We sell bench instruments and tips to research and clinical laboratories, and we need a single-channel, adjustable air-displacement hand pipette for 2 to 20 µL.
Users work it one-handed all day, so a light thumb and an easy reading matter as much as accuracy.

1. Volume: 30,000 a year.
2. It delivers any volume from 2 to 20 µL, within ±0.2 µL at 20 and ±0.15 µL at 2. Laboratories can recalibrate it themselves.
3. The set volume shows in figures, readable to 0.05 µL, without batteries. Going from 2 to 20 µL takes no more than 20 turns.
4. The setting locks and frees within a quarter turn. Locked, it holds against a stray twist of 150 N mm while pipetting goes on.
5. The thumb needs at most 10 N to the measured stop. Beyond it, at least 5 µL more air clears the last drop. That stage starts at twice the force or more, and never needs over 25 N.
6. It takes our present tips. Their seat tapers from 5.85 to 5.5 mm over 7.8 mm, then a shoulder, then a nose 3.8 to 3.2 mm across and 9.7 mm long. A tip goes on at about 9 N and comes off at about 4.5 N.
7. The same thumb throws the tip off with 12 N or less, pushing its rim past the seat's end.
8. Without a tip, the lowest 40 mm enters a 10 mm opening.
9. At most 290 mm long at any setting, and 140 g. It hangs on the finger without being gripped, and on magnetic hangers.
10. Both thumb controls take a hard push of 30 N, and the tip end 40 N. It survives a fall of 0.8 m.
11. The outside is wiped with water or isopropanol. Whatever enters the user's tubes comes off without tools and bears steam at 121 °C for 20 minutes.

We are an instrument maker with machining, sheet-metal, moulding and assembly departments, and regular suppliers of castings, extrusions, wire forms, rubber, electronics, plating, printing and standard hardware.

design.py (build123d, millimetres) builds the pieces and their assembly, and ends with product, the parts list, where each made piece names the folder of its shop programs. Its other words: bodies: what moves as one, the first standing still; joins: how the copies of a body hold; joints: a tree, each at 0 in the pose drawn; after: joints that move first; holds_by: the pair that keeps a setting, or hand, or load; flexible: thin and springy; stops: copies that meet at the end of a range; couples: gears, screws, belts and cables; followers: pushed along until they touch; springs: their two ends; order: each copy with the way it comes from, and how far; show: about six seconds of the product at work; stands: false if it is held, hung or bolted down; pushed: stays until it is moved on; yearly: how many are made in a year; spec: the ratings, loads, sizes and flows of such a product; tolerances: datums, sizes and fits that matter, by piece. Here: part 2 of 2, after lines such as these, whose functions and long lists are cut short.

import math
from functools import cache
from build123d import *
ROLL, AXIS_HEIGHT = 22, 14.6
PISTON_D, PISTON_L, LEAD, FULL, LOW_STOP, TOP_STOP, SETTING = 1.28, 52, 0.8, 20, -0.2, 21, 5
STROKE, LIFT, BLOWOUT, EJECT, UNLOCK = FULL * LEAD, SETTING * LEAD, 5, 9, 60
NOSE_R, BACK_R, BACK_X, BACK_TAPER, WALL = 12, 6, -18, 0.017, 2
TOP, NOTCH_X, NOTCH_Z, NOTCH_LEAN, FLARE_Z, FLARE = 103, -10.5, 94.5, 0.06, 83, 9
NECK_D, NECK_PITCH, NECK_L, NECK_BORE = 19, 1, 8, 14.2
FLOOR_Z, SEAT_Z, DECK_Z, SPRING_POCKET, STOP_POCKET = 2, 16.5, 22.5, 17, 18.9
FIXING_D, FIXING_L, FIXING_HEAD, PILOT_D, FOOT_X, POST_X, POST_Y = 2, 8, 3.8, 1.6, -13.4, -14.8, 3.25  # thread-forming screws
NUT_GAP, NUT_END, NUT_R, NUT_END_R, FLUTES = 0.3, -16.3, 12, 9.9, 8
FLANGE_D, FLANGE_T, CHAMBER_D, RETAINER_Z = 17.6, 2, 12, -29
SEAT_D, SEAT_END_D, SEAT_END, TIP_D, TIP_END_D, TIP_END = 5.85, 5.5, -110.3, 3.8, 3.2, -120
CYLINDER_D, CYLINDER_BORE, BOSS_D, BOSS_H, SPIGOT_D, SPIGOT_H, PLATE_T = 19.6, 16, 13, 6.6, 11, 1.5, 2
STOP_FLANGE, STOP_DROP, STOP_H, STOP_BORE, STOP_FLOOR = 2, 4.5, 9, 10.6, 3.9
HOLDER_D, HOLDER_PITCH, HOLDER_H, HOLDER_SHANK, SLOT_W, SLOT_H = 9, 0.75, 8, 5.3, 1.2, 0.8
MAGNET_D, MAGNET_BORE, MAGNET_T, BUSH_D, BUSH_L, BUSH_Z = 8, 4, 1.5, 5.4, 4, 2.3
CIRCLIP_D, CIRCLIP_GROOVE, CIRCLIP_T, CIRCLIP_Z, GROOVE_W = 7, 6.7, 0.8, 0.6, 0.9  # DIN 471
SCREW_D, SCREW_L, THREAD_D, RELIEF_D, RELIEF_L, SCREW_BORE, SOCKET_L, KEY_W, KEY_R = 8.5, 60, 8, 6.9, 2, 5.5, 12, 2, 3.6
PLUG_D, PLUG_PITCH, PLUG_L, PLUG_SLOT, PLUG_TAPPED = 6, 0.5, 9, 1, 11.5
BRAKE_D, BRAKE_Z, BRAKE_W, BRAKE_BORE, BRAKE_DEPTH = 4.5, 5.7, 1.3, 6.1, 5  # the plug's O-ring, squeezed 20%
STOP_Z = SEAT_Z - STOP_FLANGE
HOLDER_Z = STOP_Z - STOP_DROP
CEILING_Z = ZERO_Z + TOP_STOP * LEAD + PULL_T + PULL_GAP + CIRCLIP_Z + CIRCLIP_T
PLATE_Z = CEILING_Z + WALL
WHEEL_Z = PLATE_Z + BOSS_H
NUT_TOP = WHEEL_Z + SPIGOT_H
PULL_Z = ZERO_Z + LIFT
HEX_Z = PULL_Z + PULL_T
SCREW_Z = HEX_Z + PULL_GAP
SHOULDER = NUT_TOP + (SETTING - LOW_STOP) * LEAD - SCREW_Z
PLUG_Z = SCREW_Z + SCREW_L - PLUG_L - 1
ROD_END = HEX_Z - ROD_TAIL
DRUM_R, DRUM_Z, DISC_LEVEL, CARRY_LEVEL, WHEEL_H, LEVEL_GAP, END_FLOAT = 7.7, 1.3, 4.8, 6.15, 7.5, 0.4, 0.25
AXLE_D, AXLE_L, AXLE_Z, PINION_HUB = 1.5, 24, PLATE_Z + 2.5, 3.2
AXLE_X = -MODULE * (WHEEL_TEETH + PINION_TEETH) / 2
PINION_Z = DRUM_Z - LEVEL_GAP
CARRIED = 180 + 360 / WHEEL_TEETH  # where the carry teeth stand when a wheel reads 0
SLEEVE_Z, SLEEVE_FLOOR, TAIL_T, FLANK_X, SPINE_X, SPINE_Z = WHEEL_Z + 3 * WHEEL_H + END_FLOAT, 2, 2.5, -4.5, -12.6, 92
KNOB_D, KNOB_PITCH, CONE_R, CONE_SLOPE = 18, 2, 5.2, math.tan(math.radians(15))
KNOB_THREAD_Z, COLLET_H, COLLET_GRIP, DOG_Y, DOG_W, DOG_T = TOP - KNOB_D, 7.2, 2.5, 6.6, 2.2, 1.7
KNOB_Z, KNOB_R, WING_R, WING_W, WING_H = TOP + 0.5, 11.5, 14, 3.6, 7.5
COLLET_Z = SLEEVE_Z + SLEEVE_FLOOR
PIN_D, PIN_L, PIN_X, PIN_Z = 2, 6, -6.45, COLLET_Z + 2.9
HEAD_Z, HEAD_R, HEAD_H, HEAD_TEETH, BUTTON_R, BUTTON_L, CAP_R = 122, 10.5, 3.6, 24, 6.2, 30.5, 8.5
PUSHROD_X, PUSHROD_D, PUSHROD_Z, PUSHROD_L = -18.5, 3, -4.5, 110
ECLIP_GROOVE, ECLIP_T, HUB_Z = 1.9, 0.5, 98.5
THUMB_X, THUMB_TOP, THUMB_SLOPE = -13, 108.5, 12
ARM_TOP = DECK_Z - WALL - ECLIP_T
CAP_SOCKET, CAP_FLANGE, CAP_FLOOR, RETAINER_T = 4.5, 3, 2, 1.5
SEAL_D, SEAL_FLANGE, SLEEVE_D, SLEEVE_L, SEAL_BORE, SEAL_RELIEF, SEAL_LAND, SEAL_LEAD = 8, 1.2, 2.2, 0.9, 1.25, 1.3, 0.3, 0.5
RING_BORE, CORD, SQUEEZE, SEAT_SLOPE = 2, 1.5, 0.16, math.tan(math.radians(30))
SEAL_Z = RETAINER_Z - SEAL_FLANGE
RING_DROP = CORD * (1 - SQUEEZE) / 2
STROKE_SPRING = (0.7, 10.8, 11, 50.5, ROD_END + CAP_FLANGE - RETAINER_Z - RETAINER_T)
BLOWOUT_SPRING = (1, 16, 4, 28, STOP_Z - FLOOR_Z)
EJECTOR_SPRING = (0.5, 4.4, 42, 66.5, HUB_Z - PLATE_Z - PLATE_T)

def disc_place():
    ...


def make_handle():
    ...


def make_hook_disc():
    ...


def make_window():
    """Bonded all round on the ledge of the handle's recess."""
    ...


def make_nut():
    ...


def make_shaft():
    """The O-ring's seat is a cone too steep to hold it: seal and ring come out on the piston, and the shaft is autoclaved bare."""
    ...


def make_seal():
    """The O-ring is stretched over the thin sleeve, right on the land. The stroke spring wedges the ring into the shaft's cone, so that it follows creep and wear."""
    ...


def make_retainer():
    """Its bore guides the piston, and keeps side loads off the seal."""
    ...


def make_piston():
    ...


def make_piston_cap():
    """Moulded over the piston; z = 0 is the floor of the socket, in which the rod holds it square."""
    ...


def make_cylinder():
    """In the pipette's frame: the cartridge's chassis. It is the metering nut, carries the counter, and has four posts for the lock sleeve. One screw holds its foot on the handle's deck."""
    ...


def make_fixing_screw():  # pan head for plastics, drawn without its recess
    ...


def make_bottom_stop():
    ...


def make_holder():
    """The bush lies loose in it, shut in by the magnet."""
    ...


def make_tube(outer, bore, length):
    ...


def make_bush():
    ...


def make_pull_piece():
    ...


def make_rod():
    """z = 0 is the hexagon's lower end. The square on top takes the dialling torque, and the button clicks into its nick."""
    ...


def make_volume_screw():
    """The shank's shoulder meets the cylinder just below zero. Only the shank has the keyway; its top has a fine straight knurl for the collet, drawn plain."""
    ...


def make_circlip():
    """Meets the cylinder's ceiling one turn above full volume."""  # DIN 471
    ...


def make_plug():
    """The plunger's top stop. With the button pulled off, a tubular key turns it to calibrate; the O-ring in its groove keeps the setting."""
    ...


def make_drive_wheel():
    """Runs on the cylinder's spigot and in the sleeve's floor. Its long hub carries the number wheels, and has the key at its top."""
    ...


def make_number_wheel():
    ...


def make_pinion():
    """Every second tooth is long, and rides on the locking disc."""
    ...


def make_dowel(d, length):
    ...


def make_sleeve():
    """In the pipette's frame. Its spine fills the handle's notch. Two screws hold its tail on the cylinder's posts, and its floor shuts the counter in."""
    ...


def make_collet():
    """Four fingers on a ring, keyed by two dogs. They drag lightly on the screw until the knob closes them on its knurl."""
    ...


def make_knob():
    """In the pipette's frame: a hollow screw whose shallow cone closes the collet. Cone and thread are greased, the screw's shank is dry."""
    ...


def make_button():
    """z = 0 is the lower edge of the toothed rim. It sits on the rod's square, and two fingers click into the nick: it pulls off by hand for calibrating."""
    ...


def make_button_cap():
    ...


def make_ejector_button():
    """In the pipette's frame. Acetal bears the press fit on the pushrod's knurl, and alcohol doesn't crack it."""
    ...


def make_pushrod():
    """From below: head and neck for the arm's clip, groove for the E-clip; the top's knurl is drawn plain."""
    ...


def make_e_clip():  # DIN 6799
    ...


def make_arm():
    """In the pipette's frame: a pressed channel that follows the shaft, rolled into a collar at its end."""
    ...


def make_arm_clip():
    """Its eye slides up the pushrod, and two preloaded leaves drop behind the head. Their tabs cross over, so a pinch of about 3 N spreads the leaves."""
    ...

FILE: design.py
def make_spring(wire, outer, coils, free, fitted):
    return make_tube(outer, outer - 2 * wire, fitted)


def make_o_ring(bore, cord):
    with BuildPart() as ring:
        Torus((bore + cord) / 2, cord / 2)
    return ring.part


POSE = Pos(0, 0, AXIS_HEIGHT) * Rot(0, -ROLL, 0) * Rot(-90, 0, 0)


def place(z=0, x=0, turn=0):
    return POSE * Pos(x, 0, z) * Rot(0, 0, turn)


def at(z, x=0, y=0):
    return [round(v, 3) for v in (POSE * Pos(x, y, z)).position]


if __name__ == "__main__":
    number_wheel, pinion, fixing = make_number_wheel(), make_pinion(), make_fixing_screw()
    assembly = Compound(children=[
        place() * make_handle(),  # Handle-1
        POSE * disc_place() * make_hook_disc(),  # Hook disc-1
        place() * make_window(),  # Window-1
        place(turn=-5) * make_nut(),  # Coupling nut-1
        place() * make_shaft(),  # Shaft-1
        place(SEAL_Z) * make_seal(),  # Seal-1
        place(SEAL_Z - RING_DROP) * make_o_ring(RING_BORE, CORD),  # Seal O-ring-1
        place(RETAINER_Z) * make_retainer(),  # Seal retainer-1
        place(RETAINER_Z + RETAINER_T) * make_spring(*STROKE_SPRING),  # Stroke spring-1
        place(ROD_END - CAP_FLOOR - PISTON_L) * make_piston(),  # Piston-1
        place(ROD_END) * make_piston_cap(),  # Piston cap-1
        place(FLOOR_Z) * make_spring(*BLOWOUT_SPRING),  # Blow-out spring-1
        place(HOLDER_Z) * make_bottom_stop(),  # Bottom stop-1
        place(HOLDER_Z) * make_holder(),  # Magnet holder-1
        place(HOLDER_Z + HOLDER_H - MAGNET_T) * make_tube(MAGNET_D, MAGNET_BORE, MAGNET_T),  # Ring magnet-1
        place(HOLDER_Z + HOLDER_SHANK - 0.6) * make_o_ring(HOLDER_D, 1),  # Friction ring-1
        place(HOLDER_Z + BUSH_Z) * make_bush(),  # Guide bush-1
        place() * make_cylinder(),  # Inner cylinder-1
        place(DECK_Z - WALL, FOOT_X) * Rot(180, 0, 0) * fixing,  # Cartridge screw-1
        place(PULL_Z) * make_pull_piece(),  # Pull piece-1
        place(HEX_Z) * make_rod(),  # Plunger rod-1
        place(SCREW_Z) * make_volume_screw(),  # Volume screw-1
        place(SCREW_Z + CIRCLIP_Z) * make_circlip(),  # Circlip-1
        place(PLUG_Z) * make_plug(),  # Stop plug-1
        place(PLUG_Z + BRAKE_Z + BRAKE_W / 2) * make_o_ring(BRAKE_D, 1),  # Plug friction ring-1
        place(AXLE_Z, AXLE_X) * make_dowel(AXLE_D, AXLE_L),  # Pinion axle-1
        place(WHEEL_Z, turn=CARRIED) * make_drive_wheel(),  # Drive wheel-1
        place(WHEEL_Z + WHEEL_H, turn=CARRIED + 36 * SETTING) * number_wheel,  # Number wheel-1
        place(WHEEL_Z + 2 * WHEEL_H, turn=CARRIED) * number_wheel,  # Number wheel-2
        *[place(WHEEL_Z + PINION_Z + k * WHEEL_H, AXLE_X) * pinion for k in range(2)],  # Carry pinion
        place() * make_sleeve(),  # Lock sleeve-1
        *[POSE * Pos(POST_X, y, SLEEVE_Z + TAIL_T) * fixing for y in (POST_Y, -POST_Y)],  # Sleeve screw
        place(COLLET_Z) * make_collet(),  # Lock collet-1
        place() * make_knob(),  # Lock knob-1
        place(PIN_Z, PIN_X) * Rot(0, -90, 0) * make_dowel(PIN_D, PIN_L),  # Lock stop pin-1
        place(HEAD_Z) * make_button(),  # Plunger button-1
        place(HEAD_Z + 1.6) * make_button_cap(),  # Button cap-1
        place() * make_ejector_button(),  # Ejector button-1
        place(PUSHROD_Z, PUSHROD_X) * make_pushrod(),  # Ejector pushrod-1
        place(ARM_TOP, PUSHROD_X) * make_e_clip(),  # E-clip-1
        place(PLATE_Z + PLATE_T, PUSHROD_X) * make_spring(*EJECTOR_SPRING),  # Ejector spring-1
        place() * make_arm(),  # Ejector arm-1
        place(x=PUSHROD_X) * make_arm_clip(),  # Arm clip-1
    ])

BLUE, WHITE, BLACK, STEEL = "#1f2f5e plastic", "#e2e4ea plastic", "#141414 plastic", "stainless steel"
UP, DOWN = [0, 1, 0], [0, -1, 0]
FRONT = [round(v, 4) for v in (Rot(0, -ROLL, 0) * Pos(1, 0, 0)).position]
SIDE = [FRONT[2], 0, -FRONT[0]]
UNDER_HOOK = [round(v, 4) for v in -Plane(POSE * disc_place()).z_dir]
WING, THUMB = at(KNOB_Z + 5, 0, 2 - WING_R), at(HEAD_Z + 5)
LOCKING, RETURNING = [["Lock knob-1", "Lock collet-1"], ["Lock knob-1", "Lock sleeve-1"]], ["Stroke spring-1", "Ring magnet-1", ["Seal-1", "Piston-1"]]
LEAST, AT_FULL, MOST = (360 * (volume - SETTING) for volume in (LOW_STOP, FULL, TOP_STOP))


def made(name, material, finish, **more):
    return {name: {"folder": name.lower().replace(" ", "_").replace("-", ""), "material": material, "finish": finish, **more}}


def thread(male, d, pitch, start, end):
    return {"male": male, "d": d, "pitch": pitch, "from": [0, 0, start], "to": [0, 0, end]}


def put(copy, way=UP, travel=20):
    return {"put": [copy], "from": way, "travel": travel}


def act(name, grip, where, by, curve, source="worked", **more):
    return {"act": name, "from": curve[0][0], "to": curve[-1][0], "grip": grip, "at": where, "by": by, "curve": curve, "source": source, **more}


def hinge(name, x=0):
    return {"name": name, "type": "hinge", "on": "frame", "moves": name, "at": at(WHEEL_Z, x), "axis": UP}


product = {
    "name": "Single-channel adjustable pipette, 2-20 µL",
    "yearly": 30000,
    "stands": False,
    "pieces": {
        **made("Handle", "PC-ABS", BLUE, threads=[thread(True, NECK_D, NECK_PITCH, -NECK_L, -NUT_GAP)]),
        **made("Hook disc", "steel DC01", "copper"),
        **made("Window", "PC", "clear"),
        **made("Coupling nut", "PC-ABS", BLUE, threads=[thread(False, NECK_D, NECK_PITCH, -NUT_GAP, -NECK_L - NUT_GAP)]),
        **made("Shaft", "PVDF", WHITE),
        **made("Seal", "UHMW-PE", WHITE),
        "Seal O-ring": {"bought": f"ORING {RING_BORE}x{CORD}", "material": "rubber FKM"},
        **made("Seal retainer", "acetal (POM)", WHITE),
        **made("Stroke spring", "stainless steel 304", STEEL),
        **made("Piston", "stainless steel 316", STEEL),
        **made("Piston cap", "acetal (POM)", BLACK),
        **made("Blow-out spring", "stainless steel 304", STEEL),
        **made("Bottom stop", "acetal (POM)", WHITE, threads=[thread(False, HOLDER_D, HOLDER_PITCH, STOP_FLOOR, 0)]),
        **made("Magnet holder", "PC-ABS", BLACK, threads=[thread(True, HOLDER_D, HOLDER_PITCH, 0, STOP_FLOOR)]),
        "Ring magnet": {"bought": "ring magnet NdFeB 8 x 4 x 1.5, nickel plated", "material": "magnet NdFeB", "finish": "nickel", "grams": 0.42},
        "Friction ring": {"bought": "ORING 9x1", "material": "rubber NBR"},
        **made("Guide bush", "PTFE", WHITE),
        **made("Inner cylinder", "PBT-GF30", BLACK, threads=[thread(False, THREAD_D, LEAD, NUT_TOP, CEILING_Z)]),
        "Cartridge screw": {"bought": f"TAPPING {FIXING_D}x{FIXING_L}", "material": "stainless steel 304"},
        **made("Pull piece", "stainless steel 430", STEEL),
        **made("Plunger rod", "stainless steel 303", STEEL),
        **made("Volume screw", "brass C360", "brass", threads=[thread(True, THREAD_D, LEAD, CIRCLIP_Z + GROOVE_W, SHOULDER - RELIEF_L),
                                                             thread(False, PLUG_D, PLUG_PITCH, SCREW_L - BRAKE_DEPTH, SCREW_L - PLUG_TAPPED)]),
        "Circlip": {"bought": f"circlip DIN 471 {CIRCLIP_D}x{CIRCLIP_T}", "material": "stainless spring steel 301", "flexible": True},
        **made("Stop plug", "brass C360", "brass", threads=[thread(True, PLUG_D, PLUG_PITCH, 0, BRAKE_Z)]),
        "Plug friction ring": {"bought": f"ORING {BRAKE_D}x1", "material": "rubber NBR"},
        "Pinion axle": {"bought": f"ISO2338 {AXLE_D}x{AXLE_L}", "material": "stainless steel 303"},
        **made("Drive wheel", "acetal (POM)", WHITE),
        **made("Number wheel", "acetal (POM)", WHITE),
        **made("Carry pinion", "PA6", WHITE),
        **made("Lock sleeve", "PC-ABS", BLUE, threads=[thread(False, KNOB_D, KNOB_PITCH, TOP, KNOB_THREAD_Z - 1)]),
        "Sleeve screw": {"bought": f"TAPPING {FIXING_D}x{FIXING_L}", "material": "stainless steel 304"},
        **made("Lock collet", "acetal (POM)", WHITE, flexible=True),
        **made("Lock knob", "PBT-GF30", BLACK, threads=[thread(True, KNOB_D, KNOB_PITCH, KNOB_THREAD_Z, TOP)]),
        "Lock stop pin": {"bought": f"grooved pin DIN 1473 {PIN_D}x{PIN_L}", "material": "stainless steel 303"},  # drawn without its three ridges
        **made("Plunger button", "PC-ABS", WHITE),
        **made("Button cap", "PC-ABS", WHITE),
        **made("Ejector button", "acetal (POM)", WHITE),
        **made("Ejector pushrod", "stainless steel 303", STEEL),
        "E-clip": {"bought": f"DIN6799 {ECLIP_GROOVE}", "material": "stainless spring steel 301"},
        **made("Ejector spring", "stainless steel 304", STEEL),
        **made("Ejector arm", "stainless steel 304", STEEL),
        **made("Arm clip", "stainless spring steel 301", STEEL, flexible=True),
    },
    "bodies": {
        "frame": ["Handle-1"],
        "knob": ["Lock knob-1"],
        "screw": ["Volume screw-1", "Stop plug-1", "Plug friction ring-1", "Circlip-1"],
        "plunger": ["Plunger rod-1", "Pull piece-1", "Plunger button-1", "Button cap-1"],
        "piston": ["Piston-1", "Piston cap-1"],
        "stop": ["Bottom stop-1", "Magnet holder-1", "Ring magnet-1", "Friction ring-1", "Guide bush-1"],
        "tenths": ["Drive wheel-1"], "first carry": ["Carry pinion-1"], "units": ["Number wheel-1"], "second carry": ["Carry pinion-2"], "tens": ["Number wheel-2"],
        "ejector": ["Ejector pushrod-1", "Ejector button-1", "E-clip-1", "Ejector arm-1", "Arm clip-1"],
    },
    "joins": [
        ["Hook disc-1", "Handle-1", "glue"], ["Window-1", "Handle-1", "glue"], ["Lock stop pin-1", "Lock sleeve-1", "press"],
        ["Piston cap-1", "Piston-1", "overmould"], ["Ring magnet-1", "Magnet holder-1", "glue"],
        ["Pull piece-1", "Plunger rod-1", "press"], ["Plunger button-1", "Plunger rod-1", "snap"], ["Button cap-1", "Plunger button-1", "glue"],
        ["Ejector button-1", "Ejector pushrod-1", "press"], ["Arm clip-1", "Ejector pushrod-1", "snap"],
        ["Arm clip-1", "Ejector arm-1", "weld"],  # laser seam along the spine, which lies in the channel
    ],
    "joints": [
        {"name": "lock", "type": "screw", "on": "frame", "moves": "knob", "at": at(TOP), "axis": UP, "pitch": KNOB_PITCH, "range": [0, UNLOCK]},
        {"name": "volume", "type": "screw", "on": "frame", "moves": "screw", "at": at(PLATE_Z), "axis": UP, "pitch": LEAD, "range": [LEAST, MOST],
         "after": {"lock": UNLOCK}, "holds_by": ["Lock collet-1", "Volume screw-1"]},
        {"name": "plunger", "type": "slide", "on": "screw", "moves": "plunger", "at": at(PLUG_Z), "axis": DOWN, "range": [0, STROKE + BLOWOUT], "after": {"volume": AT_FULL}},
        {"name": "piston", "type": "slide", "on": "frame", "moves": "piston", "at": at(SEAL_Z), "axis": DOWN, "range": [LIFT - TOP_STOP * LEAD, LIFT + BLOWOUT]},
        {"name": "blow-out", "type": "slide", "on": "frame", "moves": "stop", "at": at(SEAT_Z), "axis": DOWN, "range": [0, BLOWOUT]},
        hinge("tenths"), hinge("first carry", AXLE_X), hinge("units"), hinge("second carry", AXLE_X), hinge("tens"),
        {"name": "eject", "type": "slide", "on": "frame", "moves": "ejector", "at": at(DECK_Z, PUSHROD_X), "axis": DOWN, "range": [0, EJECT]},
    ],
    "stops": [
        {"joint": "lock", "at": 0, "between": ["Lock knob-1", "Lock collet-1"]},
        {"joint": "lock", "at": UNLOCK, "between": ["Lock knob-1", "Lock stop pin-1"]},
        {"joint": "volume", "at": MOST, "between": ["Circlip-1", "Inner cylinder-1"]},
        {"joint": "volume", "at": LEAST, "between": ["Volume screw-1", "Inner cylinder-1"]},
        {"joint": "plunger", "at": 0, "between": ["Plunger rod-1", "Stop plug-1"]},
        {"joint": "plunger", "at": STROKE + BLOWOUT, "between": ["Pull piece-1", "Bottom stop-1"]},
        {"joint": "blow-out", "at": BLOWOUT, "between": ["Bottom stop-1", "Handle-1"]},
        {"joint": "blow-out", "at": 0, "between": ["Bottom stop-1", "Inner cylinder-1"]},
        {"joint": "eject", "at": 0, "between": ["E-clip-1", "Handle-1"]},
        {"joint": "eject", "at": EJECT, "between": ["Ejector button-1", "Handle-1"]},
    ],
    "couples": [{"follows": "tenths", "drive": "volume", "ratio": 1, "between": ["Drive wheel-1", "Volume screw-1"]}],
    "followers": [
        {"joint": "piston", "between": ["Piston cap-1", "Plunger rod-1"], "toward": -1},
        {"joint": "blow-out", "between": ["Bottom stop-1", "Pull piece-1"], "toward": -1},
        {"joint": "first carry", "between": ["Carry pinion-1", "Drive wheel-1"], "pushed": True},
        {"joint": "units", "between": ["Number wheel-1", "Carry pinion-1"], "pushed": True},
        {"joint": "second carry", "between": ["Carry pinion-2", "Number wheel-1"], "pushed": True},
        {"joint": "tens", "between": ["Number wheel-2", "Carry pinion-2"], "pushed": True},
    ],
    "springs": [
        {"copy": "Stroke spring-1", "from": ["frame", at(RETAINER_Z + RETAINER_T)], "to": ["piston", at(ROD_END + CAP_FLANGE)]},
        {"copy": "Blow-out spring-1", "from": ["frame", at(FLOOR_Z)], "to": ["stop", at(STOP_Z)]},
        {"copy": "Ejector spring-1", "from": ["frame", at(PLATE_Z + PLATE_T, PUSHROD_X)], "to": ["ejector", at(HUB_Z, PUSHROD_X)]},
    ],
    "order": [
        {"put": ["Handle-1"]}, put("Hook disc-1", UNDER_HOOK, 4), put("Window-1", FRONT, 8), put("Blow-out spring-1", UP, 110),
        {"group": "magnet", "steps": [{"put": ["Magnet holder-1"]}, put("Guide bush-1"), put("Ring magnet-1"), put("Friction ring-1", DOWN), put("Bottom stop-1", DOWN)]},
        put("@magnet", UP, 110),
        {"group": "rod", "steps": [{"put": ["Plunger rod-1"]}, put("Pull piece-1", DOWN, 35)]},
        {"group": "plug", "steps": [{"put": ["Stop plug-1"]}, put("Plug friction ring-1")]},
        {"group": "lock", "steps": [{"put": ["Lock sleeve-1"]}, put("Lock collet-1", UP, 40), put("Lock knob-1", UP, 45), put("Lock stop pin-1", [-v for v in FRONT], 10)]},
        {"group": "cartridge", "steps": [
            {"put": ["Inner cylinder-1"]}, put("Volume screw-1", UP, 50), put("@plug"), put("Circlip-1", DOWN), put("Pinion axle-1", UP, 30),
            put("Drive wheel-1", UP, 40), put("Carry pinion-1", UP, 30), put("Number wheel-1", UP, 35), put("Carry pinion-2"), put("Number wheel-2", UP, 30), put("@lock", UP, 30),
            {"put": ["Sleeve screw-1", "Sleeve screw-2"], "from": UP, "travel": 40}, put("@rod", DOWN, 110), put("Plunger button-1", UP, 35), put("Button cap-1")]},
        put("@cartridge", UP, 115), put("Cartridge screw-1", DOWN, 35),
        {"group": "pushrod", "steps": [{"put": ["Ejector pushrod-1"]}, put("E-clip-1", [-v for v in SIDE], 6)]},
        put("@pushrod", DOWN, 115), put("Ejector spring-1", UP, 65), put("Ejector button-1", UP, 25),
        {"group": "liquid end", "steps": [{"put": ["Piston-1"]}, put("Piston cap-1"),  # the cap is moulded in place, not put on
                                          put("Stroke spring-1", DOWN, 60), put("Seal retainer-1", DOWN, 40), put("Seal-1", DOWN, 35),
                                          put("Seal O-ring-1", DOWN, 35), put("Shaft-1", DOWN, 60)]},
        put("@liquid end", DOWN), put("Coupling nut-1", DOWN, 125),
        {"group": "arm", "steps": [{"put": ["Ejector arm-1"]}, put("Arm clip-1", FRONT, 6)]},
        put("@arm", DOWN, 32),
    ],
    "tolerances": {"Seal": {"general": "ISO 2768-fH", "datums": [[3, 0, 0], [SLEEVE_D / 2, 0, -SLEEVE_L / 2]], "features": [{"at": [0, 0, SEAL_LAND / 2 - SLEEVE_L], "d": SEAL_BORE, "size": [0, 0.025]}]}},
    "show": [
        {"move": {"lock": UNLOCK}, "seconds": 0.5}, {"move": {"volume": AT_FULL}, "seconds": 2.5}, {"move": {"lock": 0}, "seconds": 0.4},
        {"move": {"plunger": STROKE}, "seconds": 0.6}, {"move": {"plunger": 0}, "seconds": 0.6}, {"move": {"plunger": STROKE + BLOWOUT}, "seconds": 0.8},
        {"move": {"plunger": 0}, "seconds": 0.5}, {"move": {"eject": EJECT}, "seconds": 0.4}, {"move": {"eject": 0}, "seconds": 0.4},
    ],
    "spec": {
        "size": [None, 247, None], "grams": 124, "use": "hand-held, indoor", "drop_mm": 900,
        "wetted": ["Shaft-1", "Ejector arm-1", "Arm clip-1"],  # only the tip touches the sample; these come off, without the seal, to be washed and autoclaved
        "meets": ["water", "ethanol", "autoclave"],
        "flows": [{"of": "air", "bar": 0.05, "in": at(TIP_END + 0.5), "out": at(ROD_END - CAP_FLOOR - PISTON_L - 1), "bore": 1}],
        "work": [{"drive": "plunger", "by": "finger", "out": "piston", "travel": STROKE + BLOWOUT}],
        "loads": [{"joint": "plunger", "newtons": 35}, {"joint": "eject", "newtons": 35}, {"on": "Shaft-1", "newtons": 50, "way": UP, "at": at(SEAT_END)}],
        "acts": [
            act("lift", "Handle-1", at(60, 0, -NOSE_R), ["weight"], [[0, 1.2], [50, 1.2]], mate="bench"),
            act("unlock", "Lock knob-1", WING, LOCKING, [[0, 250], [12, 110], [25, 10], [UNLOCK, 5]], joint="lock", hold="Handle-1"),
            act("volume dial", "Plunger button-1", at(HEAD_Z + 2, HEAD_R), ["Stroke spring-1", ["Volume screw-1", "Inner cylinder-1"], ["Lock collet-1", "Volume screw-1"], "grease"], [[0, 24], [AT_FULL, 22]], joint="volume", hold="Handle-1"),
            act("lock", "Lock knob-1", WING, LOCKING, [[UNLOCK, 5], [25, 10], [12, 140], [0, 300]], joint="lock", hold="Handle-1"),
            act("tip on", "Handle-1", at(60, 0, -NOSE_R), ["the tip's sealing ring", "its depth shoulder"], [[0, 0], [1, 6], [6, 9], [6.2, 15]], mate="cylindrical-fit tip 20 µL", source="9 N from the tip patent"),
            act("plunger first stop", "Plunger button-1", THUMB, RETURNING, [[0, 4], [12, 6.1], [14.5, 6.3], [STROKE, 5.4]], joint="plunger", hold="Handle-1"),
            act("fill", "Plunger button-1", THUMB, RETURNING, [[STROKE, -3.2], [14.5, -4.1], [12, -3.9], [0, -1.8]], joint="plunger", hold="Handle-1"),
            act("plunger blow-out", "Plunger button-1", THUMB, ["Blow-out spring-1", "Stroke spring-1", ["Seal-1", "Piston-1"]],
                [[STROKE, 5.4], [STROKE + 0.1, 17], [STROKE + BLOWOUT, 21]], joint="plunger", hold="Handle-1"),
            act("tip eject", "Ejector button-1", at(THUMB_TOP - 1.2, PUSHROD_X), ["Ejector spring-1", "the tip's sealing ring"],
                [[0, 2.6], [1, 2.9], [1.2, 7.4], [6.5, 8.5], [7, 4.2], [EJECT, 4.6]], joint="eject", hold="Handle-1", source="worked, with 4.5 N from the tip patent"),
        ],
    },
}
